Subject: Vacuum tube lifter for boards, on a movable jib crane

Hello,

We supply joinery and furniture shops with lifting gear, built to order for one customer at a time. Many of them now have one person feeding a saw or press, and the boards are too heavy to lift by hand. We need a hand-guided vacuum tube lifter on a column jib crane that can be moved about the shop. We expect to build about 60 a year.

The boards are flat, faced and airtight, from 5 to 50 kg and from 800 x 500 to 2,000 x 800 mm. Every customer's mix differs, so the operator must be able to suit the lifter to a board without tools. Boards are picked up from 150 mm above the floor and set down as high as 1.6 m, with the operator's hands always between 0.7 and 1.6 m. A full load should rise at 0.5 m/s. The work lies 0.8 to 2.5 m from the jib's turning axis, over a swing of 230°.

The halls are rented, with level concrete floors that may not be drilled. The crane may take up 1.6 m across on the floor, and must stand under lamps at 4.1 m. It is moved by a truck that lifts 1,000 kg, with forks 150 wide and 50 thick, set at 560 mm centres. The supply is a 400 V three-phase socket, 16 A, and the drive may be rated at up to 3 kW. The air is full of wood dust, at 5 to 40 °C.

The grip must hold at least twice the board's weight. If the power fails, the board must stay gripped and sink, not drop. Nobody should be able to let go of a board in the air by mistake. People will lean on the handle, so it must take 250 N.

Please send us your proposal.

Regards

---

## What hangs on the jib

I allow 22 kg for the head (frame, pads, valves, handle), 6 kg for tube and swivel and 3 kg for the trolley. With a 50 kg board that is 81 kg, or 800 N. The worst case is full reach, straight ahead of the column, because the pivot stands 195 mm before the column's axis.

The tube itself lifts board, head and about half its own weight: 75 kg, or 736 N.

## Main choices

| Choice | Taken | Alternative | Why the alternative loses |
|---|---|---|---|
| Tube bore at 45 kPa | 160 mm: 905 N | 140 mm: 693 N | less than the 736 N needed |
| Base disc, 50 thick | Ø1,400: 604 kg, restores 4.1 kN·m | Ø1,200: 444 kg, 2.6 kN·m | at 2.5 m, load, rail and a 100 N pull on the tube tip it with 2.2 kN·m, so the disc alone leaves a margin of only 1.2 |
| Jib | rail hung from a tie rod | plain cantilever | at 2.5 m its root takes 2.2 kN·m; on screws 45 mm apart that is 25 kN each, or 550 MPa on the rail's 4.5 mm wall |
| Column | 140 square, 6 wall | 100 square, 5 wall | leans 13 mm per metre at full load, against 4 |
| Handle | hinged at a knee | fixed crank | its grip hangs 194 mm below the pads, so it meets the floor before they reach a pallet |

## Standing without anchors

The base is also the counterweight. At the built reach of 2,830 mm the load tips the crane about the rim with 800 N × 2.33 m = 1.9 kN·m. Rail and side pull add 0.5. Leaning on the handle with 250 N adds 0.6, which makes 3.0. The disc alone restores 4.1 kN·m.

Two inverted channels on the disc take the forks, with 164 x 62 mm clear inside. The pump set stands across them on rubber mounts.

The column carries 2.8 kN·m, which is 20 MPa in its section.

## Jib and pivot

The rail is 2,950 mm long. The rod meets it 250 mm from its tip and pulls with about 5.7 kN: 2.5 kN·m over a lever of 0.44 m. That is 36 MPa in an M16 thread. The 16 mm post pin bends more, at about 175 MPa, so it is a ground shoulder screw to ISO 7379. A turnbuckle levels the jib.

The post turns in two roller bearings about 615 mm apart, each loaded with 2.6 kN·m / 0.615 m = 4.2 kN. The lower one is tapered and takes the weight; the upper is a spherical roller bearing. A finger on the post meets polyurethane rings after 130° each way.

The trolley has four wheels at 200 N each, running inside the rail. Its main plate hangs through the slot. Two small carriers hold the hose and park inboard of it, so the trolley works from 589 to 2,830 mm.

## Air that grips and lifts

One vacuum does both jobs. With 50 kg the tube settles at 736 N / 20,100 mm² = 37 kPa. Four pads with 20,900 mm² each then grip with 3 kN, six times the board's weight.

The blower gives 120 m³/h and 55 kPa at 5,760 rpm. Run directly at the motor's 2,880 rpm, the same wheel would reach only about a quarter of that pressure. A flat belt on 126 and 63 mm pulleys doubles the speed. At 3 kW the belt pulls 158 N; with 400 N between the shafts it needs a friction of 0.32. It will slip briefly at starting.

A relief valve opens at 45 kPa. Dust is caught in a paper cartridge ahead of the blower.

## Holding, hovering, letting go

- **Lever.** It rocks a disc under a 40 mm port. Pulled up it shuts the port and the tube lifts; pushed down it lets air in. A knob sets the hover opening by a screw stop, so the handle's angle does not shift it.
- **Power cut.** A rubber flap at the tube's top shuts, and the pads stay evacuated. The load sinks as air bleeds through the hover opening.
- **Release.** Pulling a cap only frees a poppet. The vacuum holds it down above about 11 kPa (6.9 N of spring on 610 mm²). The bare head hangs at 12 kPa and a 5 kg board at 15, so it can open only once the weight is set down, or hangs on the fully stretched tube, and the lever is held down.
- **Fast sinking.** All air from the lever's valve passes a sprung disc that throttles a strong flow.

## Frame and handle

The cross arms slide along a 40 mm square beam, and the pads along the arms, all held by star knobs. At full spread half the board bends the beam with 245 N × 0.46 m, or 31 MPa.

The handle's lower half swings 114°. With 250 N on the grip, level arms and drop arms see about 130 MPa, so they are S355.

## Materials and processes for 60 a year

At this volume I avoid moulds and press tools. The rail's section is the main exception: 177 m a year, with an inner track that folding can't give.

| Pieces | Material | Process | What it asks of the shape |
|---|---|---|---|
| Base disc | S235 | flame-cut, tapped | flat, one thickness |
| Brackets, lugs, trolley plate | S235 | laser- or plasma-cut, some welded | bearing seats bored after welding |
| Column, post, frame | S235 tube | sawn, drilled, welded | square cuts |
| Rail | 6063-T6 | extruded, sawn | one constant section |
| Handle arms | S355 | laser-cut | flat outlines |
| Axles, spindle | C45 | turned | shoulders and grooves |
| Foot, manifold, valve chest | 6061-T6 | milled | straight bores from the faces |
| Valve bodies, hose tails | 6061-T6 | turned from hexagon bar | flats for a spanner |
| Wheels, shuttle, limiter | acetal | turned | plain round forms |
| Filter gasket, flap, valve seals | NBR | laser-cut | flat sheet |

Motor, blower, belt, lift tube, bearings, hoses, cartridge and switch are bought.

## Hose and cables

The suction hose climbs the column's back, passes over the rail's root beside the post and hangs from the carriers. A clip on the column's side keeps it behind the corner that the rail closes on. The motor switch is 1.43 m up; it has an undervoltage release and serves as the stop. No cable crosses a moving joint.

## Building and servicing it

1. Bolt the column to the base, and the bearings, post and brackets to the column.
2. Slide stops, carriers, trolley and anchor nut into the rail before its cap goes on.
3. Hang the rail and level it.
4. Build the pump set; a draw screw raises the blower to stretch the belt.
5. Build swivel, tube and head on the bench, and hang them on one pin.

Four screws free the filter's lid. The hanger pin frees the lifter once its hose is off.

## Check against the brief

- **50 kg:** met by calculation, 905 N against 736. **0.5 m/s:** to be tested; I estimate 0.6.
- **Pad height 150 to 1,600 mm:** met, 101 to 1,851.
- **Hands at 0.7 to 1.6 m:** met at the grip, 0.79 with the pads at 150 and the handle raised, 1.41 with them at 1,600 and it lowered. The operator must swing it over on the way, with the pads at about 0.9 m. Missed at the release cap, which is at 1.65 m with the pads at 1,600, and at 0.63 with them at 150; it must move nearer the grip, to a place still to be worked out, with a longer hose.
- **Boards:** met, with star knobs and no tools. The pads close to 689 x 439, and the lowered handle clears a board 850 wide. Wider ones need it raised.
- **Reach and swing:** met by the trolley, 589 to 2,830 mm and 260°. Close to the column, a long board must be turned crosswise, and a wide one lifted clear of the pump set. So at 0.8 m an 800 mm board can't be set down low everywhere beside the blower; if the buyer needs that, the pump set must move.
- **Floor, height, mass:** floor and height met without anchors, 1,400 mm and 3,660 mm. The mass, about 900 kg, isn't shown to suit the truck: its centre lies about 700 mm inside the disc's rim, and trucks are usually rated at 500 or 600 mm. The buyer must tell us what theirs lifts at 700.
- **Forks:** met, 164 x 62 mm clear for 150 x 50, at 560 mm centres.
- **Supply:** met, 3 kW and 6.1 A.
- **Wood dust, 5 to 40 °C:** to be tested.
- **Twice the grip:** met, six times on airtight boards, but missed at the tube's full length (see the last point).
- **250 N on the handle:** met for strength with the handle lowered, at about 130 MPa against a yield of 355, but missed with it raised, where it swings down. With a full board the lifter sinks meanwhile, since 736 + 250 N is more than the tube's 905; unless the buyer accepts that, the tube needs a wider bore.
- **Power cut:** missed at the tube's full length, otherwise to be tested. I expect 0.5 m/s with 50 kg, but about 1 m/s with a light board.
- **No release in the air:** to be tested; 12 kPa against 11 is a thin margin for the bare head. Missed at the tube's full length, with the pads 101 mm up: the stretched tube carries the weight, so a held-down lever or a power cut takes the vacuum away and the board can drop. The tube must be longer, so that the board meets the floor first.

Weak spots: there is no slew brake, so the jib drifts on a sloping floor and swings freely on the truck; it needs a lock worked from the floor, its kind and holding force still to be worked out. The four pads share one air circuit, so one leaking pad weakens all and can drop the board; each pad's hose needs a valve that a rush of air shuts, tested for staying open at pick-up. There is no vacuum gauge; one by the grip must show slow leaks. The tube's vacuum follows the weight, so the gauge must read the pads' side of the throttle; its place, and how it shows a leak that the running blower makes up, are still to be worked out. The raised handle must be held up by hand; the knee needs a catch that bears 250 N on the grip, which is 51 N·m with the head level, but 90 N·m once leaning has tipped it 21° handle down; its shape, and how it is worked without letting go of the grip, are still to be worked out. The silencer lies bare above the motor and gets hot, among wood dust; it needs lagging in a closed jacket, its thickness to be worked out, and must move to make room for it, being 3 mm from the belt guard and 14 mm from the motor's terminal box. None of these changes, nor the release cap's move, nor the longer tube, is in the model that follows; all must be made before the model is released.

design.py (build123d, millimetres) builds the pieces and their assembly, and ends with product, the parts list, where each made piece names the folder of its shop programs. Its other words: bodies: what moves as one, the first standing still; joins: how the copies of a body hold; joints: a tree, each at 0 in the pose drawn; stops: copies that meet at the end of a range; couples: gears, screws, belts and cables; followers: pushed along until they touch; springs: their two ends; cables: drawn only; order: each copy with the way it comes from, and how far; show: about six seconds of the product at work; slings: cloth or cord fast to two bodies; carries: the load of its use; yearly: how many are made in a year; spec: the ratings, loads, sizes and flows of such a product; drives: what moves each axis; tools: tool points with their payload. Part 1 of 5:

FILE: design.py
"""Vacuum tube lifter for boards, on a column jib crane with a round mobile base."""

import math

from build123d import *


X, Y, Z = Vector(1, 0, 0), Vector(0, 1, 0), Vector(0, 0, 1)
SIDES = (-1, 1)
COARSE = {4: 0.7, 5: 0.8, 6: 1, 8: 1.25, 10: 1.5, 12: 1.75, 16: 2, 20: 2.5, 24: 3}


def square(pitch, other=None):
    """Four places at the corners of a rectangle."""
    return [(i * pitch / 2, j * (other or pitch) / 2) for i, j in ((-1, -1), (1, -1), (1, 1), (-1, 1))]


def mirrored(half):
    """A whole outline from its right half."""
    return [*half, *((-x, y) for x, y in reversed(half))]


def circle_of(radius, count, first=0):
    """Places spaced evenly on a circle."""
    return [(radius * math.cos(a), radius * math.sin(a)) for a in (math.radians(first + 360 * k / count) for k in range(count))]


def hole(at, along, d, depth, end="through", ream=False, lead=0):
    """A plain hole, with a lead-in chamfer if one is given. It ends "through" the wall, in the drill's "point", or "flat"."""
    return dict(at=Vector(at), along=Vector(along), d=d, depth=depth, end=end, ream=ream, lead=lead)


def tapped(at, along, d, length, depth=None, pitch=None, end=None):
    """A tapped hole, right through the wall unless the core hole's depth is given."""
    pitch = pitch or COARSE[d]
    core = round(round((d - pitch) * 20) / 20, 2)
    return dict(hole(at, along, core, depth or length, end or ("point" if depth else "through")), tap=d, pitch=pitch, length=length)


# ---------------------------------------------------------------- the pose
SLEW_POSE, SLEW_RANGE = -70, 260  # from straight ahead; the buffers give up to 5 degrees more at each end
TROLLEY_POSE = 2740
CARRIER_POSES = (1290, 2200)
SWIVEL_POSE = -152
TIP_POSE, TIP_BACK = 21, 15  # handle down; and as far as it tips the other way
BEND_Z, BEND_R = 1775, 400  # where the lift tube starts to bend, and how tightly

# ---------------------------------------------------------------- base and column
BASE_D, BASE_T = 1400, 50
POCKET_W, POCKET_H, POCKET_WALL, POCKET_BEND, POCKET_L, POCKET_X = 180, 70, 8, 12, 960, 280  # folded channel 180 x 70, for forks 150 wide
FLANGE_W, FLANGE_T = 320, 20
FOOT_BOLTS = square(250)  # four M24 on a 250 square
BASE_HOLES = [tapped((x, y, BASE_T), -Z, 24, BASE_T) for x, y in FOOT_BOLTS]
COLUMN_W, COLUMN_WALL, COLUMN_R, COLUMN_TOP, COLUMN_CAP_T = 140, 6, 12, 3660, 4
COLUMN_Z, FACE = BASE_T + FLANGE_T, COLUMN_W / 2
COLUMN_L = COLUMN_TOP - COLUMN_CAP_T - COLUMN_Z

# ---------------------------------------------------------------- slew joint
PIVOT_OUT = 125  # from the column's face
SHELF_ZS = (2982, 3575)  # the faces of the two brackets that look at the post
BRACKET_W, BRACKET_H, BRACKET_T, SHELF_T, SHELF_NOSE, GUSSET_X = 164, 85, 12, 30, 36, 70
BRACKET_BOLTS = [(x, z) for z in (-47, -71) for x in (-45, 45)]
COUNTER_T = 8
SLEW_BORE, SLEW_D, TAPER_W, SPHERICAL_W, SHELF_BORE = 25, 52, 22, 18, 45  # bearings 33205 and 22205
POST_W, POST_WALL, COLLAR_D, COLLAR_TOP = 50, 4, 68, 7
POST_Z, POST_L = SHELF_ZS[0] + COLLAR_TOP, SHELF_ZS[1] - SHELF_ZS[0] - 2 * COLLAR_TOP
POST_HOLES = [hole((-POST_W / 2, 0, 30), X, 6, POST_WALL), hole((-POST_W / 2, 0, POST_L - 30), X, 6, POST_WALL)]  # vent and drain
JOURNAL_L, JOURNAL_END, JOURNAL_THREAD, RETAINER_D, RETAINER_END = 33, 62, (20, 1.5), 56, 35
CRUSH_D, CRUSH_WALL = 16, 2.5  # tubes through the column that the brackets' bolts clamp
FINGER_W, FINGER_T, FINGER_RIM, FINGER_REACH, SLEW_STOP_R = 54, 10, 12, 100, 95
SLEW_STOP_D, SLEW_STOP_H = 50, 16  # hard polyurethane rings on two M16, which stop the loaded jib before its rail meets a screw's head or the column
SLEW_STOP_A = math.radians(SLEW_RANGE / 2) + math.asin((FINGER_W + SLEW_STOP_D) / 2 / SLEW_STOP_R)
SLEW_STOPS = [(s * SLEW_STOP_R * math.sin(SLEW_STOP_A), -SLEW_STOP_R * math.cos(SLEW_STOP_A)) for s in SIDES]
SHELF_HOLES = [tapped((x, y, 0), -Z, 16, SHELF_T) for x, y in SLEW_STOPS]
NOSE_W, NOSE_T, NOSE_SCREWS, GREASE_Z = 138, 2, (-42, 42), -(TAPER_W + SHELF_T) / 2
NOSE_HOLES = [tapped((x, -SHELF_NOSE, -SHELF_T / 2), Y, 6, 10, 13) for x in NOSE_SCREWS] + [tapped((0, -SHELF_NOSE, GREASE_Z), Y, 5, SHELF_NOSE - SHELF_BORE / 2 + 0.5)]

# ---------------------------------------------------------------- jib
RAIL_Z, RAIL_L, RAIL_H, RAIL_W, RAIL_WALL = 3000, 2950, 150, 80, 4.5
RAIL_START, RAIL_END = POST_W / 2, POST_W / 2 + RAIL_L
SLOT_W, LIP_T, TRACK_TOP = 21.6, 6, 51
RAIL_SKIN = [(30, 0), (30, 26), (RAIL_W / 2, 54), (RAIL_W / 2, 122), (22, RAIL_H)]
RAIL_TRACK = [(33, TRACK_TOP), (25.5, 28), (25.5, LIP_T), (SLOT_W / 2, LIP_T), (SLOT_W / 2, 0)]
TEE_LIP, TEE_FLOOR = 145, 134
RAIL_TEE = [(5.5, RAIL_H), (5.5, TEE_LIP), (11, TEE_LIP), (11, TEE_FLOOR)]
RAIL_OUTLINE = mirrored([*RAIL_TRACK, *RAIL_SKIN, *RAIL_TEE])
RAIL_ROOM = [(RAIL_W / 2 - RAIL_WALL, TRACK_TOP + RAIL_WALL), (RAIL_W / 2 - RAIL_WALL, 120.5), (30, TEE_FLOOR - RAIL_WALL)]
RAIL_SCREWS, RAIL_SCREW_Z, RAIL_CAP_T = (55, 100), 91, 3
RAIL_CAP_SCREWS, RAIL_CAP_LOW, RAIL_CAP_NOTCH = [(s * 18.5, 139) for s in SIDES], [(s * 9, 20) for s in SIDES], 11  # the lower two go into the end stop
RAIL_HOLES = [hole((x - RAIL_START, s * RAIL_W / 2, RAIL_SCREW_Z), -s * Y, 10.5, RAIL_WALL) for x in RAIL_SCREWS for s in SIDES]
RAIL_HOLES += [tapped((RAIL_L, y, z), -X, 5, 13, 17) for y, z in RAIL_CAP_SCREWS]
CHEEK_FROM, CHEEK_TO, CHEEK_H, CHEEK_T = -15, 125, 50, 10  # inside the rail
CHEEK_HOLES = [tapped((x, 0, CHEEK_T), -Z, 10, CHEEK_T) for x in RAIL_SCREWS]
LUG_W, LUG_T, LUG_REACH, LUG_GAP, ROD_PIN_D, POST_LUG_T, POST_LUG_Z = 50, 8, 40, 24, 16, 10, 3535
ROD_PIN_LS = (POST_W + 2 * POST_LUG_T, LUG_GAP + 2 * LUG_T)  # shoulder screws ISO 7379, at the post and at the anchor
LUG_HOLES, POST_LUG_HOLES = ([hole((0, LUG_REACH, t), -Z, ROD_PIN_D + 0.25, t)] for t in (LUG_T, POST_LUG_T))
ANCHOR_X, ANCHOR_L, ANCHOR_W, ANCHOR_T, ANCHOR_LUG_X, ANCHOR_SCREWS = 2751, 104, 50, 10, -26, (13, 39)
TEE_NUT_W, TEE_NUT_T = 20, 10
RAIL_HOLES += [hole((ANCHOR_X + x - RAIL_START, 0, TEE_FLOOR), -Z, 10.2, RAIL_WALL) for x in ANCHOR_SCREWS]  # the bolts' tips key the anchor against the rod's pull
TEE_NUT_HOLES = [tapped((x, 0, TEE_NUT_T), -Z, 10, TEE_NUT_T) for x in ANCHOR_SCREWS]
ROD_FROM, ROD_TO = Vector(POST_W / 2 + LUG_REACH, 0, POST_LUG_Z), Vector(ANCHOR_X + ANCHOR_LUG_X, 0, RAIL_Z + RAIL_H + ANCHOR_T + LUG_REACH)
ROD_SPAN = (ROD_TO - ROD_FROM).length
ROD_D, EYE_D, EYE_W, EYE_REACH, EYE_STUD = 16, 42, 21, 64, 130
ROD_SPACER_D, ROD_SPACER_WALL, ROD_SPACER_L = 22, 2.5, 14
TURNBUCKLE_AT, TURNBUCKLE_L, ROD_AT, ROD_THREAD = 95, 150, 200, 70
ROD_L = round(ROD_SPAN - ROD_AT - 38)
STOP_L, STOP_W, STOP_H, STOP_PLATE_T, STOP_BUFFER_Z = 50, 50, 30, 8, 18
STOP_SCREWS = [(x, s * 18) for x in (12, 30) for s in SIDES]  # they pass through the rail's lips, so no stop can slide
BUFFER_D, BUFFER_H, BUFFER_STUD = 20, 15, 10
STOP_XS = (112, RAIL_END)
STOP_HOLES = [tapped((x, y, 0), Z, 6, STOP_H) for x, y in STOP_SCREWS] + [tapped((STOP_L, 0, STOP_BUFFER_Z), -X, 6, 12, 14)]
STOP_HOLES += [tapped((0, y, z - LIP_T), X, 5, 13, 17) for y, z in RAIL_CAP_LOW]
RAIL_HOLES += [hole((end - RAIL_START + s * x, y, 0), Z, 6.6, LIP_T) for end, s in zip(STOP_XS, (1, -1)) for x, y in STOP_SCREWS]

# ---------------------------------------------------------------- trolley and hose carriers
WHEEL_D, WHEEL_W, WHEEL_IN, WHEEL_BEARING = 44, 13, 11, (10, 26, 8)  # bearing 6000
AXLE_D, AXLE_SHOULDER, AXLE_Z, AXLE_XS, AXLE_END = 12, 14, LIP_T + WHEEL_D / 2, (-50, 50), 22
CIRCLIP_GROOVE, CIRCLIP_T = 9.6, 1  # DIN 471 10 x 1
TROLLEY_L, TROLLEY_T, TROLLEY_TOP, TROLLEY_DROP = 160, 8, 44, 50
HANGER_T, HANGER_H, HANGER_Z, HANGER_BOLTS, HANGER_PIN_D = 4, 37, -31, (-52, 52), 12
GUIDE_T, GUIDE_LOW, GUIDE_HIGH, GUIDE_SCREWS, GUIDE_SCREW_Z = 6, -12, 5, (-45, 45), -6
TROLLEY_HOLES = [hole((x, AXLE_Z, TROLLEY_T), -Z, AXLE_D, TROLLEY_T, ream=True, lead=0.5) for x in AXLE_XS]
TROLLEY_HOLES += [hole((x, GUIDE_SCREW_Z, TROLLEY_T), -Z, 4.5, TROLLEY_T) for x in GUIDE_SCREWS]
HANGER_HOLES = [hole((0, 0, HANGER_T), -Z, HANGER_PIN_D + 0.2, HANGER_T)]
CARRIER_L, CARRIER_T, CARRIER_EYE_Z, CARRIER_EYE_D = 166, 20, -26, 14
CARRIER_HOLES = [hole((x, AXLE_Z, CARRIER_T), -Z, AXLE_D, CARRIER_T, ream=True, lead=0.5) for x in AXLE_XS] + [hole((0, CARRIER_EYE_Z, CARRIER_T), -Z, CARRIER_EYE_D, CARRIER_T)]
CORD_D, CORD_W, CORD_L, HOOK_WIRE, HOOK_W, HOOK_L, FESTOON_Z = 4, 26, 34, 5, 20, 52, 2852  # loop and snap hook, along their middles
CORD_Z = CARRIER_EYE_Z + 0.2 - CORD_L / 2
HOOK_Z = CORD_Z - (CORD_L + HOOK_L - CORD_D - HOOK_WIRE) / 2 - 0.3
CARRIER_HOMES = [STOP_XS[0] + STOP_L + BUFFER_H + CARRIER_L * k for k in (0.5, 1.5)]
TROLLEY_RANGE = (CARRIER_HOMES[1] + (CARRIER_L + TROLLEY_L) / 2 - TROLLEY_POSE, STOP_XS[1] - STOP_L - BUFFER_H - TROLLEY_L / 2 - TROLLEY_POSE)

# ---------------------------------------------------------------- hoses and their tails
HOSE_BORE, HOSE_D, RIB_PITCH, RIB_DEEP = 40, 48, 13, 1.5
TAIL_THREAD, TAIL_STUB, TAIL_HEX, TAIL_COLLAR, TAIL_L, TAIL_BORE = (36, 1.5), 12, 41, 6, 46, 30
PAD_HOSE_BORE, PAD_HOSE_D = 19, 25
NIPPLE_THREAD, NIPPLE_STUB, NIPPLE_HEX, NIPPLE_L, NIPPLE_BORE = (20, 1.5), 9, 24, 31, 14


def port(at, along, depth, thread=TAIL_THREAD):
    """A tapped port for a hose tail."""
    return tapped(at, along, thread[0], 14.5, depth, thread[1], "flat")


# ---------------------------------------------------------------- top swivel
ELBOW_Z, ELBOW_W, ELBOW_OUT, ELBOW_PORT_Z, TONGUE_W, TONGUE_T, TONGUE_H = 2896, 52, 38, 32, 36, 7.8, 89
ELBOW_H, ELBOW_PIN_Z = RAIL_Z - TROLLEY_DROP - ELBOW_Z - 0.2, RAIL_Z + HANGER_Z - ELBOW_Z
ELBOW_HOLES = [port((0, 0, 0), Z, 49), port((0, ELBOW_OUT, ELBOW_PORT_Z), -Y, 18), hole((0, ELBOW_OUT, ELBOW_PORT_Z), -Y, TAIL_BORE, 32, "flat"),
               hole((0, TONGUE_T / 2, ELBOW_PIN_Z), -Y, HANGER_PIN_D + 0.1, TONGUE_T)]
SPINDLE_LOCK = tapped((-ELBOW_W / 2, 0, 7.5), X, 5, 9)
SWIVEL_BEARING, SWIVEL_SEAL, SPINDLE_BORE = (40, 68, 15), (40, 52, 7), 28  # bearing 6008
CAP_Z, CAP_BEARING_Z, CAP_DECK = 2893, -26, -31
SPINDLE_L = ELBOW_Z - CAP_Z - CAP_BEARING_Z
SPINDLE_HOLES = [hole((x, y, -SPINDLE_L - 4), Z, 3.5, 4, "point") for x, y in circle_of(17, 2)]  # for a pin spanner
SEAT_D, SEAT_H, SEAT_FLOOR, SEAT_ROOM, SEAT_SCREWS = 96, 25, 6, 62, circle_of(41, 4, 45)
SEAT_HOLES = [hole((x, y, -SEAT_H), Z, 14, SEAT_FLOOR) for x, y in circle_of(17.5, 6)] + [tapped((0, 0, -SEAT_H), Z, 4, SEAT_FLOOR)]
SEAT_HOLES += [hole((x, y, -SEAT_H), Z, 5.5, SEAT_H) for x, y in SEAT_SCREWS]
CAP_HOLES = [tapped((x, y, CAP_DECK), Z, 5, 14, 18) for x, y in SEAT_SCREWS]
FLAP_D, FLAP_T, FLAP_LIFT, FLAP_GUIDE_D, FLAP_STOP_D = 54, 2, 6, 8, 44

# ---------------------------------------------------------------- lift tube
TUBE_BORE, TUBE_LONG, TUBE_SHORT, TUBE_FOLDS = 160, 2600, 850, 36  # at full length the pads are 100 above the floor, below a pallet's deck
SPIGOT_L, SPIGOT_WALL, RIM_D, RIM_T = 60, 6, 174, 4  # on the top cap and the foot adapter alike
CUFF_T, CUFF_END, CLAMP_ZS, CLAMP_W = 1.5, 72, (18, 38), 12
COVER_FROM, COVER_TO, COVER_D = 6, 52, 173
STRETCH = 0.2  # on the radius, of a cuff, cover or hose as it is drawn on
SLEEVE_D, SLEEVE_FOLD, SLEEVE_T, SLEEVE_FOLDS, SLEEVE_BAG = 190, 5, 1, 28, 300  # the bag is its slack upper end
HEM_Z, STRAP_Z, STRAP_W = 20, 12, 30
TUBE_L = CAP_Z - BEND_Z + BEND_R * math.radians(TIP_POSE) + CUFF_END  # from the top cap to the foot, along the bend
LIFT_RANGE = (round(TUBE_L - TUBE_LONG), round(TUBE_L - TUBE_SHORT))
VACUUM, PAYLOAD = 0.045, 50  # N/mm2, the relief valve's setting; kg of airtight board

# ---------------------------------------------------------------- foot and manifold
BLOCK_W, BLOCK_SCREWS = 110, square(88)
DOWEL_D, DOWEL_IN, DOWEL_OUT, DOWELS = 5, 6, 4, [(s * 46, -16) for s in SIDES]  # two spring pins in each joint of the stack, which fits one way only
SHOULDER_D, SHOULDER_L = 8, 60  # shoulder screw ISO 7379, the guide of the limiter and of the release valve
SEAL_BORE, SEAL_CORD, SEAL_GROOVE = 80, 3, (83, 4, 2.3)  # O-ring 80 x 3: middle, width and depth of its groove
SADDLE_T, MANIFOLD_Z, MANIFOLD_H, FOOT_H, ADAPTER_FLOOR = 6, -29, 46, 50, 8
FOOT_Z = MANIFOLD_Z + MANIFOLD_H
ADAPTER_Z = FOOT_Z + FOOT_H

# The pads' air passes from a cross gallery through a seat, before the nose of a loose shuttle, and up to the throttle. Behind the shuttle lies the release hose.
# Air let in there drives the shuttle onto the seat, which cuts the pads off from the tube, and fills the pads through the shuttle's bleed hole.
RELEASE_PORT = Vector(-15, -BLOCK_W / 2, MANIFOLD_H / 2)
SHUTTLE_SEAT_Y, SHUTTLE_WAY, SHUTTLE_OUT_Y, GALLERY_Y = 16, 26, 2, 28.5
SHUTTLE_D, SHUTTLE_L, SHUTTLE_NOSE_D, SHUTTLE_NOSE_L, SHUTTLE_ROOM, SHUTTLE_WEB, SHUTTLE_BLEED = 33.9, 37, 29, 12, 25, 8, 3.5
SHUTTLE_TRAVEL = BLOCK_W / 2 + SHUTTLE_SEAT_Y - TAIL_STUB - SHUTTLE_L
PAD_PORTS = [(Vector(-BLOCK_W / 2, GALLERY_Y, MANIFOLD_H / 2), -X), (Vector(-20, BLOCK_W / 2, MANIFOLD_H / 2), Y),
             (Vector(BLOCK_W / 2, GALLERY_Y, MANIFOLD_H / 2), X), (Vector(20, BLOCK_W / 2, MANIFOLD_H / 2), Y)]
MANIFOLD_HOLES = [port(RELEASE_PORT, Y, BLOCK_W / 2 + SHUTTLE_SEAT_Y), hole((RELEASE_PORT.X, SHUTTLE_SEAT_Y, RELEASE_PORT.Z), Y, SHUTTLE_WAY, 19, "flat"),
                  hole((RELEASE_PORT.X, SHUTTLE_OUT_Y, MANIFOLD_H), -Z, SHUTTLE_WAY, 14, "flat")]
MANIFOLD_HOLES += [port(at, -out, BLOCK_W / 2 + 2 if out.X else BLOCK_W / 2 - GALLERY_Y, NIPPLE_THREAD) for at, out in PAD_PORTS]
MANIFOLD_HOLES += [tapped((x, y, z), way, 6, 15, 19) for x, y in BLOCK_SCREWS for z, way in ((0, Z), (MANIFOLD_H, -Z))]
MANIFOLD_HOLES += [hole((x, y, z), way, DOWEL_D, DOWEL_IN, "point") for x, y in DOWELS for z, way in ((0, Z), (MANIFOLD_H, -Z))]

THROTTLE_D, THROTTLE_Y, THROTTLE_BORE, THROTTLE_WAYS, THROTTLE_KNOB, THROTTLE_RIM = 24, 25, 17, (-10, 10), 32, 8
THROTTLE_RING, GLAND_D, GLAND_DEEP = (23.5, 2), 27.2, 2.7  # an O-ring in each face of the foot
THROTTLE_RANGE, POINTER_R, POINTER_L = 65, 20.5, 14  # its pointer stands between two pins: the ways go from 450 mm2 to 78, and never shut
POINTER_A = math.radians(THROTTLE_RANGE / 2) + math.asin(DOWEL_D / POINTER_R)
THROTTLE_STOPS = [(THROTTLE_Y + s * POINTER_R * math.sin(POINTER_A), FOOT_H / 2 - POINTER_R * math.cos(POINTER_A)) for s in SIDES]
POINTER = Vector(0, 1, 0).rotate(Axis.Z, -THROTTLE_RANGE / 2)
THROTTLE_END = BLOCK_W + 0.8
THROTTLE_HOLES = [*(hole((0, THROTTLE_D / 2, x - BLOCK_W / 2), -Y, THROTTLE_BORE, THROTTLE_D) for x in THROTTLE_WAYS), tapped((0, 0, -THROTTLE_END), Z, 10, 25, 29),
                  hole(POINTER * THROTTLE_KNOB / 2 + Z * THROTTLE_RIM / 2, -POINTER, DOWEL_D, DOWEL_IN, "point")]

# All air from the control valve passes the limiter, a sprung disc that a strong flow lifts against the adapter's floor, leaving only its six holes.
# With the lever fully down 50 kg sinks at 1.1 m/s, and no load faster than 1.4; once the load is set down the tube falls to between 5 and 8 kPa.
LIMITER_AT, LIMITER_ROOM, LIMITER_FLOOR, LIMITER_PORT, LIMITER_LIFT = (5, -13), 46, 13, 32, 5
LIMITER_D, LIMITER_T, LIMITER_HUB, LIMITER_BORE, LIMITER_H = 34, 3, 13, SHOULDER_D + 0.2, FOOT_H - LIMITER_LIFT - LIMITER_FLOOR
LIMITER_HOLES = [hole((x, y, LIMITER_H), -Z, 6, LIMITER_T) for x, y in circle_of(11, 6)]
LIMITER_SPRING = dict(wire=1.2, outer=12.5, active_coils=5.5, free_length=28.5, fitted_length=SHOULDER_L - LIMITER_H)  # it lets the disc close at 23 kPa across it

ARM_Z, ARM_ROOT_SCREWS = 55, [(y - 16, z + FOOT_Z + FOOT_H / 2) for y, z in square(28, 26)]
THROTTLE_SEAT = hole((-BLOCK_W / 2, THROTTLE_Y, FOOT_H / 2), X, THROTTLE_D, BLOCK_W, ream=True)
FOOT_HOLES = [hole((*LIMITER_AT, FOOT_H), -Z, LIMITER_ROOM, FOOT_H - LIMITER_FLOOR, "flat"), tapped((*LIMITER_AT, LIMITER_FLOOR), -Z, 6, LIMITER_FLOOR),
              port((0, -BLOCK_W / 2, FOOT_H / 2), Y, 17), hole((0, -BLOCK_W / 2, FOOT_H / 2), Y, TAIL_BORE, 34, "flat"),
              hole((-6, 14, 0), Z, 46, 10, "flat"), *(hole((x, THROTTLE_Y, FOOT_H), -Z, THROTTLE_BORE, FOOT_H) for x in THROTTLE_WAYS), THROTTLE_SEAT]
FOOT_HOLES += [hole((x, y, FOOT_H), -Z, 6.6, FOOT_H) for x, y in BLOCK_SCREWS]
FOOT_HOLES += [tapped((s * BLOCK_W / 2, y, z - FOOT_Z), -s * X, 6, 13, 17) for s in SIDES for y, z in ARM_ROOT_SCREWS]
FOOT_HOLES += [hole((-BLOCK_W / 2, y, z), X, DOWEL_D, DOWEL_IN, "point") for y, z in THROTTLE_STOPS] + [hole((x, y, FOOT_H), -Z, DOWEL_D, DOWEL_IN, "point") for x, y in DOWELS]
DOWEL_SEATS = [hole((x, y, 0), Z, DOWEL_D + 0.2, DOWEL_OUT + 0.5, "point") for x, y in DOWELS]
FOOT_HOLES += DOWEL_SEATS
ADAPTER_HOLES = [hole((x, y, 0), Z, 6.6, ADAPTER_FLOOR) for x, y in BLOCK_SCREWS] + DOWEL_SEATS
ADAPTER_HOLES += [hole((*LIMITER_AT, 0), Z, LIMITER_PORT, ADAPTER_FLOOR), *(hole((x, THROTTLE_Y, 0), Z, THROTTLE_BORE, ADAPTER_FLOOR) for x in THROTTLE_WAYS)]

# ---------------------------------------------------------------- suction frame
BEAM_L, BEAM_W, FRAME_WALL, SLIDE_GAP = 1160, 40, 2, 0.5
BEAM_Z = MANIFOLD_Z - SADDLE_T - BEAM_W / 2
CROSS_L, CROSS_W, CROSS_X, PAD_Y = 600, 30, 200, 200
BEAM_SLIDER_W, BEAM_SLIDER_L = BEAM_W + 2 * (FRAME_WALL + SLIDE_GAP), 70
PAD_SLIDER_W, PAD_SLIDER_L = CROSS_W + 2 * (FRAME_WALL + SLIDE_GAP), 50
CROSS_Z = BEAM_Z + (BEAM_SLIDER_W + CROSS_W) / 2
STOP_HEAD_D, BEAM_STOPS, CROSS_STOPS = 9.1, (155, BEAM_L / 2 - 22), (135, CROSS_L / 2 - 20)
BEAM_HOLES = [hole((s * x, 0, BEAM_W / 2), -Z, 3.8, FRAME_WALL) for s in SIDES for x in BEAM_STOPS]
CROSS_HOLES = [hole((s * x, 0, CROSS_W / 2), -Z, 3.8, FRAME_WALL) for s in SIDES for x in CROSS_STOPS]
BEAM_SLIDER_HOLES = [hole((0, -BEAM_SLIDER_W / 2, 0), Y, 9, FRAME_WALL)]
PAD_SLIDER_HOLES = [hole((0, -PAD_SLIDER_W / 2, 0), Y, 9, FRAME_WALL)]
BOSS_D, BOSS_H, KNOB_D, KNOB_H, KNOB_STUD = 16, 8, 32, 20, 15
BOSS_HOLES = [tapped((0, 0, BOSS_H), -Z, 8, BOSS_H)]
PAD_Z, PAD_L, PAD_W, PAD_R, PAD_T, FOAM_T, FOAM_W = -125, 300, 110, 20, 6, 8, 16
BACK_L, BACK_W, BACK_T, PAD_PORT_X = 230, 64, 4, 65
PAD_TOP = FOAM_T + PAD_T + BACK_T
PAD_SCREWS = [(x, y) for x in (-100, -32, 32, 100) for y in (-23, 23)]
PAD_HOLES = [tapped((x, y, PAD_T), -Z, 5, PAD_T) for x, y in PAD_SCREWS] + [tapped((PAD_PORT_X, 0, PAD_T), -Z, NIPPLE_THREAD[0], PAD_T, pitch=NIPPLE_THREAD[1])]
STEM_W, FORK_T, FORK_L, FORK_H, FORK_BOLT_Z = 25, 3, 36, 38, 24
STEM_BUSH_D, STEM_BUSH_WALL, FORK_GAP = 12, 1.5, STEM_W + 0.6  # the bolt clamps the fork on this tube
STEM_L = CROSS_Z - PAD_SLIDER_W / 2 - (PAD_Z + PAD_TOP + 11)
STEM_HOLES = [hole((0, s * STEM_W / 2, FORK_BOLT_Z - 11), -s * Y, STEM_BUSH_D + 0.2, FRAME_WALL) for s in SIDES]
PAD_ELBOW_H, PAD_ELBOW_L = 20, 42
BOARD_L, BOARD_W, BOARD_T = 750, 750, 10

# ---------------------------------------------------------------- handle and control valve
ARM_W, ARM_T, KNEE_Y, CRANK, BOX_AT, ARM_BOX_SCREWS = 18, 6, -340, 55, 240, (-16, -46)
SPACER_T, ROOT_FROM, ROOT_TO, ROOT_LOW, ROOT_TOP = 8, -40, 7, FOOT_Z + 3, ARM_Z + ARM_W / 2
ARM_X = BLOCK_W / 2 + SPACER_T  # the level arms' inner faces; the drop arms swing between them
BUSH_D, BUSH_L, BUSH_RIM_D, BUSH_RIM_T = 14, 9, 22, 3  # the knee's pivot
TIE_D, HEEL_L, HEEL_AT = 16, 34, 26  # the drop arms' heels rest on the tie, and their upper edges meet it when raised
TIE_R, TIE_A = math.hypot(HEEL_AT, (ARM_W + TIE_D) / 2), math.degrees(math.atan2((ARM_W + TIE_D) / 2, HEEL_AT))
KNEE_TIE = (KNEE_Y + TIE_R * math.cos(math.radians(CRANK + TIE_A)), ARM_Z + TIE_R * math.sin(math.radians(CRANK + TIE_A)))
KNEE_RANGE = 180 - 2 * TIE_A
ARM_HOLES = [hole((KNEE_Y, ARM_Z, ARM_T), -Z, BUSH_D, ARM_T, ream=True)]
TIE_HOLES = [tapped((0, 0, s * ARM_X), -s * Z, 8, 17, 21) for s in SIDES]
HOOP_D, HOOP_R, HOOP_H, HOOP_Y, HOOP_AT = 6, 32, 46, -235, 120
HOOP_X = BLOCK_W / 2 + ARM_T + HOOP_D / 2
CONTROL_HOSE_L, RELEASE_BOW = 130, [Vector(-119, -185, 0), Vector(-117, -375, 0)]
LOOP_D, LOOP_R, LOOP_Y, LOOP_RISE, LOOP_SLOPE, LOOP_END, GRIP_D = 12, 30, -72, 66, 50, -255, 16
LOOP_X = BLOCK_W / 2 + ARM_T + LOOP_D / 2
BOW_AT, BOW_H, BOW_R = 225, 80, 24
TAB_T, TAB_X, TAB_UP, TAB_LEAN = 4, 55, 45, 35
CHEST_L, CHEST_LOW, CHEST_TOP, CHEST_WALL, CHEST_ROOM_Y, CHEST_PORT_Z, CHEST_PLATE_T, ROOM_D = 130, -30, 24, 6, -75, -6, 4, 76
SHIM_T, HOOD_PLAY = 1.5, 0.3  # the shims are picked 1, 1.5 or 2 thick, to suit the welded and coated frame
CHEST_W = BLOCK_W - 2 * SHIM_T
HOOD_W = CHEST_W + 2 * HOOD_PLAY
VALVE_Y, CONTROL_PORT, CONTROL_DISC_D, DISC_T = -84, 40, 46, 2
CHEST_SCREWS = [(x, CHEST_ROOM_Y + y) for x, y in square(88)]
HOOD_T, HOOD_TOP, HOOD_FROM, HOOD_TO, HOOD_SCREWS, HOOD_SCREW_Z, HOOD_LOW = 2, 68, -12, -134, (-30, -110), 17, 11
HOOD_Y = (HOOD_FROM + HOOD_TO) / 2
CHEST_HOLES = [port((0, 0, CHEST_PORT_Z), -Y, 17), hole((0, 0, CHEST_PORT_Z), -Y, TAIL_BORE, 44, "flat"), hole((0, VALVE_Y, CHEST_TOP), -Z, CONTROL_PORT, CHEST_WALL)]
CHEST_HOLES += [tapped((x, y, CHEST_LOW), Z, 5, 11, 14) for x, y in CHEST_SCREWS]
CHEST_HOLES += [tapped((s * CHEST_W / 2, y, 0), -s * X, 6, 15, 18) for s in SIDES for y in ARM_BOX_SCREWS]
CHEST_HOLES += [tapped((s * CHEST_W / 2, y, HOOD_SCREW_Z), -s * X, 4, 9, 12) for s in SIDES for y in HOOD_SCREWS]
ROCKER_Y, ROCKER_Z, ROCKER_PIN_D, ROCKER_HUB_D, ROCKER_T, ROCKER_W, HOVER_Y, RETURN_AT = -52, 44, 8, 14, 3, 102, -27, (22, -34)
ROCKER_TOP, ROCKER_HUB_L = ROCKER_Z - ROCKER_HUB_D / 2, HOOD_W - 1
HUB_HOLES = [hole((0, 0, s * ROCKER_HUB_L / 2), -s * Z, ROCKER_PIN_D + 0.2, ROCKER_HUB_L / 2, ream=True) for s in SIDES]
ROCKER_HOLES = [tapped((0, VALVE_Y, ROCKER_T), -Z, 6, ROCKER_T), tapped((*RETURN_AT, ROCKER_T), -Z, 5, ROCKER_T)]
RETURN_Z = CHEST_TOP - 4
CHEST_HOLES += [hole((*RETURN_AT, CHEST_TOP), -Z, 11.5, CHEST_TOP - RETURN_Z, "flat")]
LEVER_D, LEVER_X, LEVER_R, LEVER_FROM, LEVER_END, LEVER_RUNG = 8, 46, 14, -66, -225, -172
LEVER_REACH, LEVER_FALL = CHEST_L + ROCKER_Y, ROCKER_Z - CHEST_TOP
LEVER_RANGE = math.degrees(math.atan2(LEVER_FALL, LEVER_REACH) - math.asin(ROCKER_HUB_D / 2 / math.hypot(LEVER_FALL, LEVER_REACH)))
HOOP_PATH = [(-HOOP_X, 0, 0), (-HOOP_X, 0, HOOP_H), (HOOP_X, 0, HOOP_H), (HOOP_X, 0, 0)]
LOOP_RUN = LOOP_RISE / math.tan(math.radians(LOOP_SLOPE))
LOOP_PATH = [(0, LOOP_Y + LOOP_RUN / 6, -LOOP_RISE / 6), (0, LOOP_Y - LOOP_RUN, LOOP_RISE), (0, LOOP_END, LOOP_RISE)]
BOW_PATH = [(-LOOP_X, 0, -ARM_W / 2), (-LOOP_X, 0, BOW_H), (LOOP_X, 0, BOW_H), (LOOP_X, 0, -ARM_W / 2)]
LEVER_PATH = [(-LEVER_X, LEVER_FROM, 0), (-LEVER_X, LEVER_END, 0), (LEVER_X, LEVER_END, 0), (LEVER_X, LEVER_FROM, 0)]
GRIP_L, RUNG_L = 2 * LOOP_X + LOOP_D + 2, 2 * LEVER_X - LEVER_D

# The hover knob sets an opening, not a force: the lever's spring and the vacuum hold the rocker's tail against a collar on the hover screw,
# so the handle's angle can't shift it. The disc lifts 0.45 to float 50 kg, and 2.5 with no weight on the pads; the knob gives 0 to 3.8.
# Pulled up, the lever leaves the collar and shuts the valve. Pushed down, it must first lift the collar off its clip: 5 N with 50 kg, 10 N with a light board.
HOVER_TRAVEL, HOVER_SEAT_T, HOVER_STEM_D, HOVER_GROOVE, HOVER_COLLAR_D, HOVER_COLLAR_T, HOVER_COLLAR_BORE, HOVER_PILOT_D = 3, 3, 6, 5, 18, 2, 6.1, 11.5
HOVER_SEAT_Z = HOOD_TOP - HOOD_T - HOVER_TRAVEL - HOVER_SEAT_T
HOVER_SPIGOT_D, HOVER_SPIGOT_L, HOVER_PIN_D, HOVER_PIN_Z = 6, 14, 2, 4.5
HOVER_KNOB_Z = HOOD_TOP + BOSS_H
HOVER_HOLES = [hole((0, HOVER_SPIGOT_D / 2, HOVER_KNOB_Z + HOVER_PIN_Z - HOVER_SEAT_Z), -Y, HOVER_PIN_D, HOVER_SPIGOT_D)]
HOVER_SPRING = dict(wire=2, outer=16, active_coils=5, free_length=30.5, fitted_length=HOVER_SEAT_Z - ROCKER_TOP - HOVER_COLLAR_T)  # 113 N on its clip, 162 N at the most
LEVER_SPRING = dict(wire=1, outer=11, active_coils=5, free_length=22, fitted_length=ROCKER_TOP - ROCKER_T - RETURN_Z)  # 16 N shut, 10 N wide open

# ---------------------------------------------------------------- relief and release valves
VENT_THREAD, VENT_STUB, VENT_HEX, VENT_HEX_L, VENT_NOSE_D, VENT_L = (41.9, 2.309), 18, 50, 26, 38, 34  # G1 1/4
VALVE_PORT, DISC_D, SEAL_ID, VENT_WAYS = 28, 34, 16, circle_of(9.8, 6)
VENT_WEB, VENT_LIFT, BUTTON_D, BUTTON_BORE, BUTTON_L, BUTTON_WEB = (-8, 6), 5, 38, 32, 28, 7
VENT_BUSH, STEM_FROM, STEM_TO, STEM_THREADS = (6, 8, VENT_WEB[1] - VENT_WEB[0]), -29, 53, (15, 19)  # the stem is plain where it runs in the bush
VENT_HOLES = [hole((x, y, VENT_WEB[1]), -Z, 8, VENT_BUSH[2]) for x, y in VENT_WAYS] + [hole((0, 0, VENT_WEB[1]), -Z, VENT_BUSH[1], VENT_BUSH[2], ream=True)]
VENT_HOLES += [hole((x, y, 16), Vector(-x, -y).normalized(), 10, 13) for x, y in circle_of(VENT_HEX / 2, 6, 30)]  # air comes in here, whatever covers the button
BUTTON_HOLES = [hole((x, y, 0), Z, 7, BUTTON_WEB) for x, y in VENT_WAYS] + [tapped((0, 0, 0), Z, 6, BUTTON_WEB)]
RELIEF_SPRING = dict(wire=1.2, outer=11.5, active_coils=11, free_length=50, fitted_length=VENT_L + VENT_LIFT - VENT_WEB[1])  # 30 N: it opens at 45 kPa, and is set by the button

# The release cap is pulled, so a knock only shuts it tighter. Pulling merely frees the poppet, which the vacuum holds down against a weak spring above 11 kPa.
# The bare head already hangs at 12 kPa, so the valve opens only when the load is set down and the lever held down.
RELEASE_WEB, RELEASE_SEAT, RELEASE_LIFT, POPPET_D, POPPET_BORE, POPPET_HUB, POPPET_TOP = (-8, 4), 29, 7, 36, 8.1, 8, 5
RELEASE_CAP_Z, RELEASE_CAP_L, RELEASE_BUSH, RELEASE_WASHER = RELEASE_SEAT + POPPET_TOP, 36, (SHOULDER_D, 10, 10), (8.4, 16, 1.6)
RELEASE_STOP_Z, RELEASE_POCKET = RELEASE_WEB[1] + SHOULDER_L - RELEASE_WASHER[2], 13.5
RELEASE_LEDGE = round(RELEASE_STOP_Z - RELEASE_LIFT - RELEASE_CAP_Z, 1)
RELEASE_HOLES = [hole((x, y, RELEASE_WEB[1]), -Z, 8, RELEASE_WEB[1] - RELEASE_WEB[0]) for x, y in VENT_WAYS] + [tapped((0, 0, RELEASE_WEB[1]), -Z, 6, RELEASE_WEB[1] - RELEASE_WEB[0])]
RELEASE_CAP_HOLES = [hole((0, 0, 0), Z, RELEASE_BUSH[1], RELEASE_BUSH[2], ream=True, lead=0.5)]
POPPET_SPRING = dict(wire=0.8, outer=10.3, active_coils=12, free_length=34, fitted_length=RELEASE_SEAT - POPPET_HUB - RELEASE_WEB[1])  # 6.9 N on 610 mm2
RELEASE_SPRING = dict(wire=1.1, outer=12.5, active_coils=5, free_length=26.5, fitted_length=round(RELEASE_STOP_Z - RELEASE_CAP_Z - RELEASE_BUSH[2], 1))  # 16 N shut, 30 N pulled out
VENT_ELBOW_L, VENT_ELBOW_OUT = 52, 74

# ---------------------------------------------------------------- pump set
PUMP_Y, MOUNT_D, MOUNT_H, MOUNT_X = -320, 40, 20, 225
SKID_W, SKID_H, SKID_FROM, SKID_TO = 50, 30, -255, 300
SKID_Z = BASE_T + POCKET_H + MOUNT_H
MOTOR_X, MOTOR_H, MOTOR_A, MOTOR_FEET, MOTOR_FOOT_T, MOTOR_SHAFT = 25, 100, 160, (-63, -203), 12, (28, 60)  # IEC frame 100L, B3
MOTOR_L, MOTOR_D, COWL_L, CORE_D = 345, 192, 110, 90
MOTOR_Z = SKID_Z + SKID_H + MOTOR_H
SKID_YS = [PUMP_Y + s * MOTOR_A / 2 for s in SIDES]
SKID_HOLES = [hole((x, 0, SKID_H / 2), -Z, d, SKID_H) for x, d in [(-MOUNT_X, 9), (MOUNT_X, 9), *((MOTOR_X + f, 11) for f in MOTOR_FEET)]]
POCKET_HOLES = [tapped((s * y, POCKET_X - MOUNT_X, 0), Z, 8, POCKET_WALL) for y in SKID_YS for s in SIDES]
STAND_X, STAND_T, STAND_W, STAND_TOP, STAND_FOOT = 100, 12, 144, 482, 18
BLOWER_Z, BLOWER_D, BLOWER_FROM, BLOWER_TO, BLOWER_BOLTS, BLOWER_SHAFT = 390, 310, 128, 228, [(y, z + 10) for y, z in square(116, 60)], 19  # the bolts stand clear of belt and motor
CHANNEL_R, CHANNEL_D, IMPELLER_VANES = 115, 62, 36
BLOWER_PORTS = [(-108, s * 40) for s in SIDES]  # inlet below, outlet above
GUARD_T, GUARD_X, GUARD_LOW, GUARD_FLOOR_T, GUARD_SCREWS = 1.5, 34, 192, 3, (215, 462)
GUARD_H, GUARD_SLOT, GUARD_FLOOR_TOP = STAND_TOP + GUARD_T - GUARD_LOW, 52, GUARD_LOW - 1
GUARD_Z, GUARD_DEEP = GUARD_LOW + GUARD_H / 2, STAND_X + STAND_T + 3 - GUARD_X
STAND_HOLES = [tapped((s * STAND_W / 2, z - MOTOR_Z, STAND_T / 2), -s * X, 4, 10, 13) for s in SIDES for z in GUARD_SCREWS]
PULLEY_DS, BELT_X, BELT_W, BELT_T, PULLEY_W, CROWN, CROWN_W = (126, 63), 69, 28, 2, 34, 0.4, 12  # crowned to ISO 22
DRAW_X, DRAW_BOSS, DRAW_LUG_Z, DRAW_LUG_T = 22, 56, 72, 10  # from the blower's flange and axis: a screw draws it up until the belt is 1% longer, with 400 N between the shafts
BRACE_T, BRACE_OUTLINE, BRACE_SCREW = 4, [(-8, 0), (62, 0), (62, 66), (GUARD_X, 66)], (47, 34)
MOTOR_KEY, BLOWER_KEY, BLOWER_SHOULDER = (8, 17.3), (6, 12.3), 92  # DIN 6885: width, and height from the axis
BLOWER_HOLES = [tapped((0, y, z), X, 8, 14) for y, z in BLOWER_BOLTS] + [tapped((DRAW_X, 0, DRAW_BOSS), -Z, 8, 25, 27)]
BLOWER_MID, BLOWER_TIP = (BLOWER_FROM + BLOWER_TO) / 2, BELT_X - PULLEY_W / 2 + 1 - STAND_X - STAND_T
BLOWER_SHAFT_HOLES = [tapped((BLOWER_TIP, 0, 0), X, 6, 16, 20)]
MOTOR_PULLEY_L, BLOWER_PULLEY_L = BELT_X + PULLEY_W / 2 - MOTOR_X, BLOWER_SHOULDER - BELT_X + PULLEY_W / 2
SILENCER_D, SILENCER_WALL, SILENCER_FROM, SILENCER_TO, SILENCER_END_T, PIPE_FROM, PIPE_TO = 90, 2, -275, 28, 3, -308, 85
WOOL_BORE, WOOL_D = 41, 85  # the soft packing that deadens the blower's whine
PIPE_ROWS, PIPE_PITCH = 4, 20  # of the holes that open the pipe to the wool round it
PIPE_HOLES = [hole((x, y, z), Vector(0, -y, -z).normalized(), 12, 2) for x in range(SILENCER_FROM + PIPE_PITCH, SILENCER_TO - PIPE_PITCH, PIPE_PITCH) for y, z in circle_of(HOSE_BORE / 2, PIPE_ROWS)]
STAY_Y, STAY_T, STAY_SCREWS, STAY_SCREW_Z = -398, 4, sorted(MOTOR_X + f for f in MOTOR_FEET), 350  # on the motor's spare foot pads
EXHAUST_Y, EXHAUST_Z = PUMP_Y + BLOWER_PORTS[1][0], BLOWER_Z + BLOWER_PORTS[1][1]

# ---------------------------------------------------------------- filter, switch and clips on the column
FILTER_Z, FILTER_D, FILTER_WALL, FILTER_H, FILTER_PLATE_T, FILTER_GASKET_T = 640, 150, 2, 185, 6, 2
FILTER_Y = FACE + FILTER_PLATE_T + FILTER_D / 2
FILTER_EARS, FILTER_PORT_Y, RELIEF_Y, FILTER_SCREW_ZS = circle_of(86, 4, 45), 34, 26, (560, 610)
FILTER_GAP = 0.85 * FILTER_GASKET_T  # as the lid squeezes it
LID_Z = FILTER_Z + FILTER_H + 2 * FILTER_PLATE_T + FILTER_GAP
SOCKET_D, SOCKET_L, SOCKET_OUT = 46, 22, 4
CARTRIDGE_D, CARTRIDGE_FREE_H, CARTRIDGE_CAP_T, CARTRIDGE_PLATE_T = 112, 146, 6, 3
CARTRIDGE_SQUEEZE = 2  # of each foam cap, as the lid is screwed down; the cartridge is drawn as squeezed
CARTRIDGE_H = CARTRIDGE_FREE_H - 2 * CARTRIDGE_SQUEEZE
RELIEF_SOCKET_D, RELIEF_SOCKET_BORE = 50, 44  # it reaches down to the cartridge's clean side
RELIEF_SOCKET_L = round(LID_Z + SOCKET_OUT - FILTER_Z - CARTRIDGE_H - CARTRIDGE_PLATE_T, 1)
RIM_HOLES = [tapped((x, y, FILTER_PLATE_T), -Z, 6, FILTER_PLATE_T) for x, y in FILTER_EARS]
SWITCH_Z, SWITCH_W, SWITCH_H, SWITCH_DEEP, SWITCH_SCREWS = 1430, 76, 150, 80, [(-22, 84), (22, -84)]
GLAND_L, GLAND_X, CLIP_Z, CLIP_X, MOTOR_CABLE_D, LEAD_D = 22, 16, 665, 14, 14, 9
EARTH_X, EARTH_Z, EARTH_D = 6, SWITCH_Z - 165, 4  # the column's own earth stud
MOTOR_GLAND = Vector(-115, 52 + GLAND_L, 112)
MOTOR_HOLES = [tapped((x - MOTOR_X, STAY_Y - PUMP_Y, STAY_SCREW_Z - MOTOR_Z), Y, 8, 19, 22) for x in STAY_SCREWS]
MOTOR_SHAFT_HOLES = [tapped((MOTOR_SHAFT[1], 0, 0), -X, 10, 22, 26)]
HOLDER_ZS, SIDE_HOLDER = (1300, 1900, 2500), Vector(FACE, 20, 2900)  # the last keeps the hose behind the corner that the rail closes on
HOLDER_OUT = FILTER_Y - FILTER_PORT_Y - FACE
BRACKET_BOLT_PLACES = [(x, shelf + way * z) for shelf, way in zip(SHELF_ZS, (1, -1)) for x, z in BRACKET_BOLTS]
COLUMN_HOLES = [hole((x, s * FACE, z - COLUMN_Z), -s * Y, CRUSH_D + 0.25, COLUMN_WALL) for x, z in BRACKET_BOLT_PLACES for s in SIDES]
COLUMN_HOLES += [tapped((x, -FACE, z - COLUMN_Z), Y, 5, COLUMN_WALL) for x, z in [(CLIP_X, CLIP_Z), *((x, SWITCH_Z + z) for x, z in SWITCH_SCREWS)]]
COLUMN_HOLES += [tapped((0, FACE, z - COLUMN_Z), -Y, 6, COLUMN_WALL) for z in (*FILTER_SCREW_ZS, *HOLDER_ZS)]
COLUMN_HOLES += [tapped((EARTH_X, -FACE, EARTH_Z - COLUMN_Z), Y, 6, COLUMN_WALL), tapped(SIDE_HOLDER - Z * COLUMN_Z, -X, 6, COLUMN_WALL)]


# ================================================================ frames of the links
def on(at, axis=Z, across=None):
    """A place at a point, with its z along an axis."""
    return Plane(origin=Vector(at), z_dir=Vector(axis), x_dir=across and Vector(across)).location


def spot(frame, *at):
    """A point of a frame, seen from the floor."""
    return (frame * Pos(Vector(*at))).position


def way(frame, *along):
    """A direction of a frame, seen from the floor."""
    return (spot(frame, *along) - frame.position).normalized()


def upright(y, t):
    """For a flat piece of thickness t that stands in the x-z plane, with its middle at y."""
    return on((0, y + t / 2, 0), -Y, X)


def across(x, t):
    """For a flat piece of thickness t that stands in the y-z plane, with its middle at x."""
    return on((x - t / 2, 0, 0), X, Y)


def along_tube(run):
    """The lift tube's section, so far down from the top cap: straight, then bent, then straight."""
    straight = CAP_Z - BEND_Z
    bent = min(max(run - straight, 0), BEND_R * math.radians(TIP_POSE))
    return Pos(0, BEND_R, -min(run, straight)) * Rot(math.degrees(bent / BEND_R), 0, 0) * Pos(0, -BEND_R, -max(run - straight - bent, 0))


FLIP = Rot(180, 0, 0)
PIVOT = Pos(0, -FACE - PIVOT_OUT, 0)
BRACKETS = [PIVOT * Pos(0, 0, SHELF_ZS[0]), PIVOT * Pos(0, 0, SHELF_ZS[1]) * Rot(0, 180, 0)]
JIB = PIVOT * Rot(0, 0, 270 + SLEW_POSE)
RAIL = JIB * Pos(0, 0, RAIL_Z)
ANCHOR = RAIL * Pos(ANCHOR_X, 0, RAIL_H)
ROD = JIB * on(ROD_FROM, ROD_TO - ROD_FROM, Y)
STOPS = [RAIL * Pos(STOP_XS[0], 0, 0), RAIL * Pos(STOP_XS[1], 0, 0) * Rot(0, 0, 180)]
TROLLEY = RAIL * Pos(TROLLEY_POSE, 0, 0)
CARRIERS = [RAIL * Pos(r, 0, 0) for r in CARRIER_POSES]
WHEELS = [car * on((x, s * WHEEL_IN, AXLE_Z), s * Y) for car in (TROLLEY, *CARRIERS) for x in AXLE_XS for s in SIDES]
ELBOW = JIB * Pos(TROLLEY_POSE, 0, ELBOW_Z)
CAP = JIB * Pos(TROLLEY_POSE, 0, CAP_Z) * Rot(0, 0, SWIVEL_POSE)
SEAT = CAP * Pos(0, 0, CAP_DECK)
ADAPTER = CAP * along_tube(TUBE_L)
HEAD = ADAPTER * Pos(0, 0, -ADAPTER_Z)
MANIFOLD, FOOT = HEAD * Pos(0, 0, MANIFOLD_Z), HEAD * Pos(0, 0, FOOT_Z)
THROTTLE = FOOT * on((-BLOCK_W / 2, THROTTLE_Y, FOOT_H / 2), -X, Y)
SHUTTLE, LIMITER = MANIFOLD * on(RELEASE_PORT + Y * TAIL_STUB, Y, X), FOOT * Pos(*LIMITER_AT, LIMITER_FLOOR)
PAD_PLACES = [(i, j) for i in SIDES for j in SIDES]
CROSSES = [HEAD * Pos(i * CROSS_X, 0, CROSS_Z) * Rot(0, 0, 90) for i in SIDES]

BEAM_SLIDERS = [HEAD * Pos(i * CROSS_X, 0, BEAM_Z) for i in SIDES]
PAD_SLIDERS = [HEAD * Pos(i * CROSS_X, j * PAD_Y, CROSS_Z) * Rot(0, 0, -90 * j) for i, j in PAD_PLACES]
BOSSES = [f * on((0, -w / 2, 0), -Y) for frames, w in ((BEAM_SLIDERS, BEAM_SLIDER_W), (PAD_SLIDERS, PAD_SLIDER_W)) for f in frames]
PADS = [HEAD * Pos(i * CROSS_X, j * PAD_Y, PAD_Z) * Rot(0, 0, 90 + 90 * i) for i, j in PAD_PLACES]
PAD_ELBOWS = [p * Pos(PAD_PORT_X, 0, PAD_TOP) for p in PADS]
NIPPLES = [MANIFOLD * on(at, out) for at, out in PAD_PORTS]
KNEE = Pos(0, KNEE_Y, ARM_Z) * Rot(CRANK, 0, 0)
CONTROL = KNEE * Pos(0, -BOX_AT, 0)
BOX = HEAD * CONTROL
TAB = Pos(spot(KNEE, 0, -BOW_AT, BOW_H)) * Rot(90 + TAB_LEAN, 0, 0) * Pos(0, 0, -TAB_T / 2)
VENT_ELBOW = TAB * Pos(TAB_X, TAB_UP, 0)
RELEASE_FROM, RELEASE_TO = RELEASE_PORT + Vector(0, -TAIL_COLLAR, MANIFOLD_Z), spot(VENT_ELBOW, TAIL_L - TAIL_COLLAR - VENT_ELBOW_OUT, 0, -VENT_ELBOW_L)
RELEASE_RUNS = [[RELEASE_FROM, RELEASE_FROM - Y * 80, RELEASE_BOW[0], RELEASE_BOW[0] - Y * 55],  # on the foot's side of the knee, and on the valve's
                [RELEASE_TO, RELEASE_TO - X * 95, 0.8 * RELEASE_BOW[1] + 0.2 * (RELEASE_TO - X * 95)]]
FILTER = Pos(0, FILTER_Y, FILTER_Z)
LID = Pos(0, FILTER_Y, LID_Z)
RELEASE, RELIEF = HEAD * VENT_ELBOW * Pos(0, 0, TAB_T), LID * Pos(0, RELIEF_Y, FILTER_PLATE_T + SOCKET_OUT)
RELIEF_DISC, CONTROL_DISC = RELIEF * Pos(0, 0, -VENT_STUB - 2 * DISC_T), BOX * Pos(0, VALVE_Y, CHEST_TOP - CHEST_WALL - 2 * DISC_T)
HOVER = BOX * Pos(0, HOVER_Y, 0)
MOTOR = Pos(MOTOR_X, PUMP_Y, MOTOR_Z)
BLOWER = Pos(STAND_X + STAND_T, PUMP_Y, BLOWER_Z)
SILENCER = Pos(0, EXHAUST_Y, EXHAUST_Z)
SWITCH = Pos(0, -FACE, SWITCH_Z)
PLUG = on((1420, -440, 31), (5, -1, 0))
TAILS = [ELBOW * on((0, ELBOW_OUT, ELBOW_PORT_Z), Y, X), LID * Pos(0, -FILTER_PORT_Y, FILTER_PLATE_T + SOCKET_OUT), FILTER * FLIP * Pos(0, 0, SOCKET_OUT),
         FOOT * on((0, -BLOCK_W / 2, FOOT_H / 2), -Y, X), BOX * on((0, 0, CHEST_PORT_Z), Y, X), MANIFOLD * on(RELEASE_PORT, -Y, X)]
BLOWER_TAILS = [BLOWER * on((BLOWER_FROM, y, z), -X, -Y) for y, z in BLOWER_PORTS]
SUPPLY_ENDS = [*TAILS[:3], BLOWER_TAILS[0]]
PAD_ENDS = [*(n * Pos(0, 0, TAIL_COLLAR) for n in NIPPLES), *(e * on((PAD_ELBOW_L - NIPPLE_L + TAIL_COLLAR, 0, PAD_ELBOW_H), X, Z) for e in PAD_ELBOWS)]
CLIPPED_ENDS = [*SUPPLY_ENDS, *TAILS[3:], HEAD * VENT_ELBOW * on((TAIL_L - VENT_ELBOW_OUT, 0, -VENT_ELBOW_L), -X, Y), BLOWER_TAILS[1], SILENCER * on((PIPE_TO - TAIL_L, 0, 0), X, -Y)]


# ================================================================ features that many pieces share
def outline(points, plane=Plane.XY, rounds=0):
    """A sketch through corner points."""
    with BuildSketch(plane) as sketch:
        with BuildLine():
            Polyline(*points, close=True)
        make_face()
        if rounds:
            fillet(sketch.vertices(), rounds)
    return sketch.sketch


def spin(points, axis="z", mode=Mode.ADD):
    """Revolves an outline of (radius, place along the axis)."""
    if axis == "z":
        revolve(outline(points, Plane.XZ), Axis.Z, mode=mode)
    else:
        revolve(outline([(x, r) for r, x in points]), Axis.X, mode=mode)


def peg(d, start, end, mode=Mode.ADD):
    """A cylinder from point to point."""
    run = Vector(end) - Vector(start)
    add(Solid.make_cylinder(d / 2, run.length, Plane(origin=start, z_dir=run)), mode=mode)


def block(xs, ys, zs, mode=Mode.ADD):
    """A box between pairs of limits."""
    add(Solid.make_box(*(abs(b - a) for a, b in (xs, ys, zs)), Plane(origin=(min(xs), min(ys), min(zs)))), mode=mode)


def hexagon(flats, z):
    with BuildSketch(Plane.XY.offset(z)) as sketch:
        RegularPolygon(flats / 2, 6, major_radius=False)
    return sketch.sketch


def box_section(w, h, wall, plane, r=None):
    r = r or 2 * wall
    with BuildSketch(plane) as sketch:
        RectangleRounded(w, h, r)
        RectangleRounded(w - 2 * wall, h - 2 * wall, r - wall, mode=Mode.SUBTRACT)
    return sketch.sketch


def drill(holes):
    """Cuts a table of holes; threads are plain, at their major diameter."""
    for h in holes:
        r, past = h["d"] / 2, 3 * (h["end"] == "through" and "tap" not in h and h["depth"] < 4)
        wall = [(h["tap"] / 2, 0), (h["tap"] / 2, h["length"])] if "tap" in h else [(r + h["lead"], 0), *[(r, h["lead"])] * (h["lead"] > 0)]
        if h["depth"] > h.get("length", 0):
            wall += [(r, h.get("length"))] * ("tap" in h) + [(r, h["depth"] + past)]
        tip = wall[-1][1] + (r / math.tan(math.radians(59)) if h["end"] == "point" else 0)
        cutter = Solid.revolve(outline([(0, 0), *wall, (0, tip)], Plane.XZ).face(), 360, Axis.Z)
        add(on(h["at"], h["along"]) * cutter, mode=Mode.SUBTRACT)


def wall_section(out, height, t, r, plane):
    """A bend of inside radius r and the wall above it, whose outside lies at out."""
    with BuildSketch(plane) as sketch:
        with BuildLine():
            RadiusArc((out - t - r, 0), (out, r + t), -(r + t))
            Polyline((out, r + t), (out, height), (out - t, height), (out - t, r + t))
            RadiusArc((out - t, r + t), (out - t - r, t), r)
            Line((out - t - r, t), (out - t - r, 0))
        make_face()
    return sketch.sketch
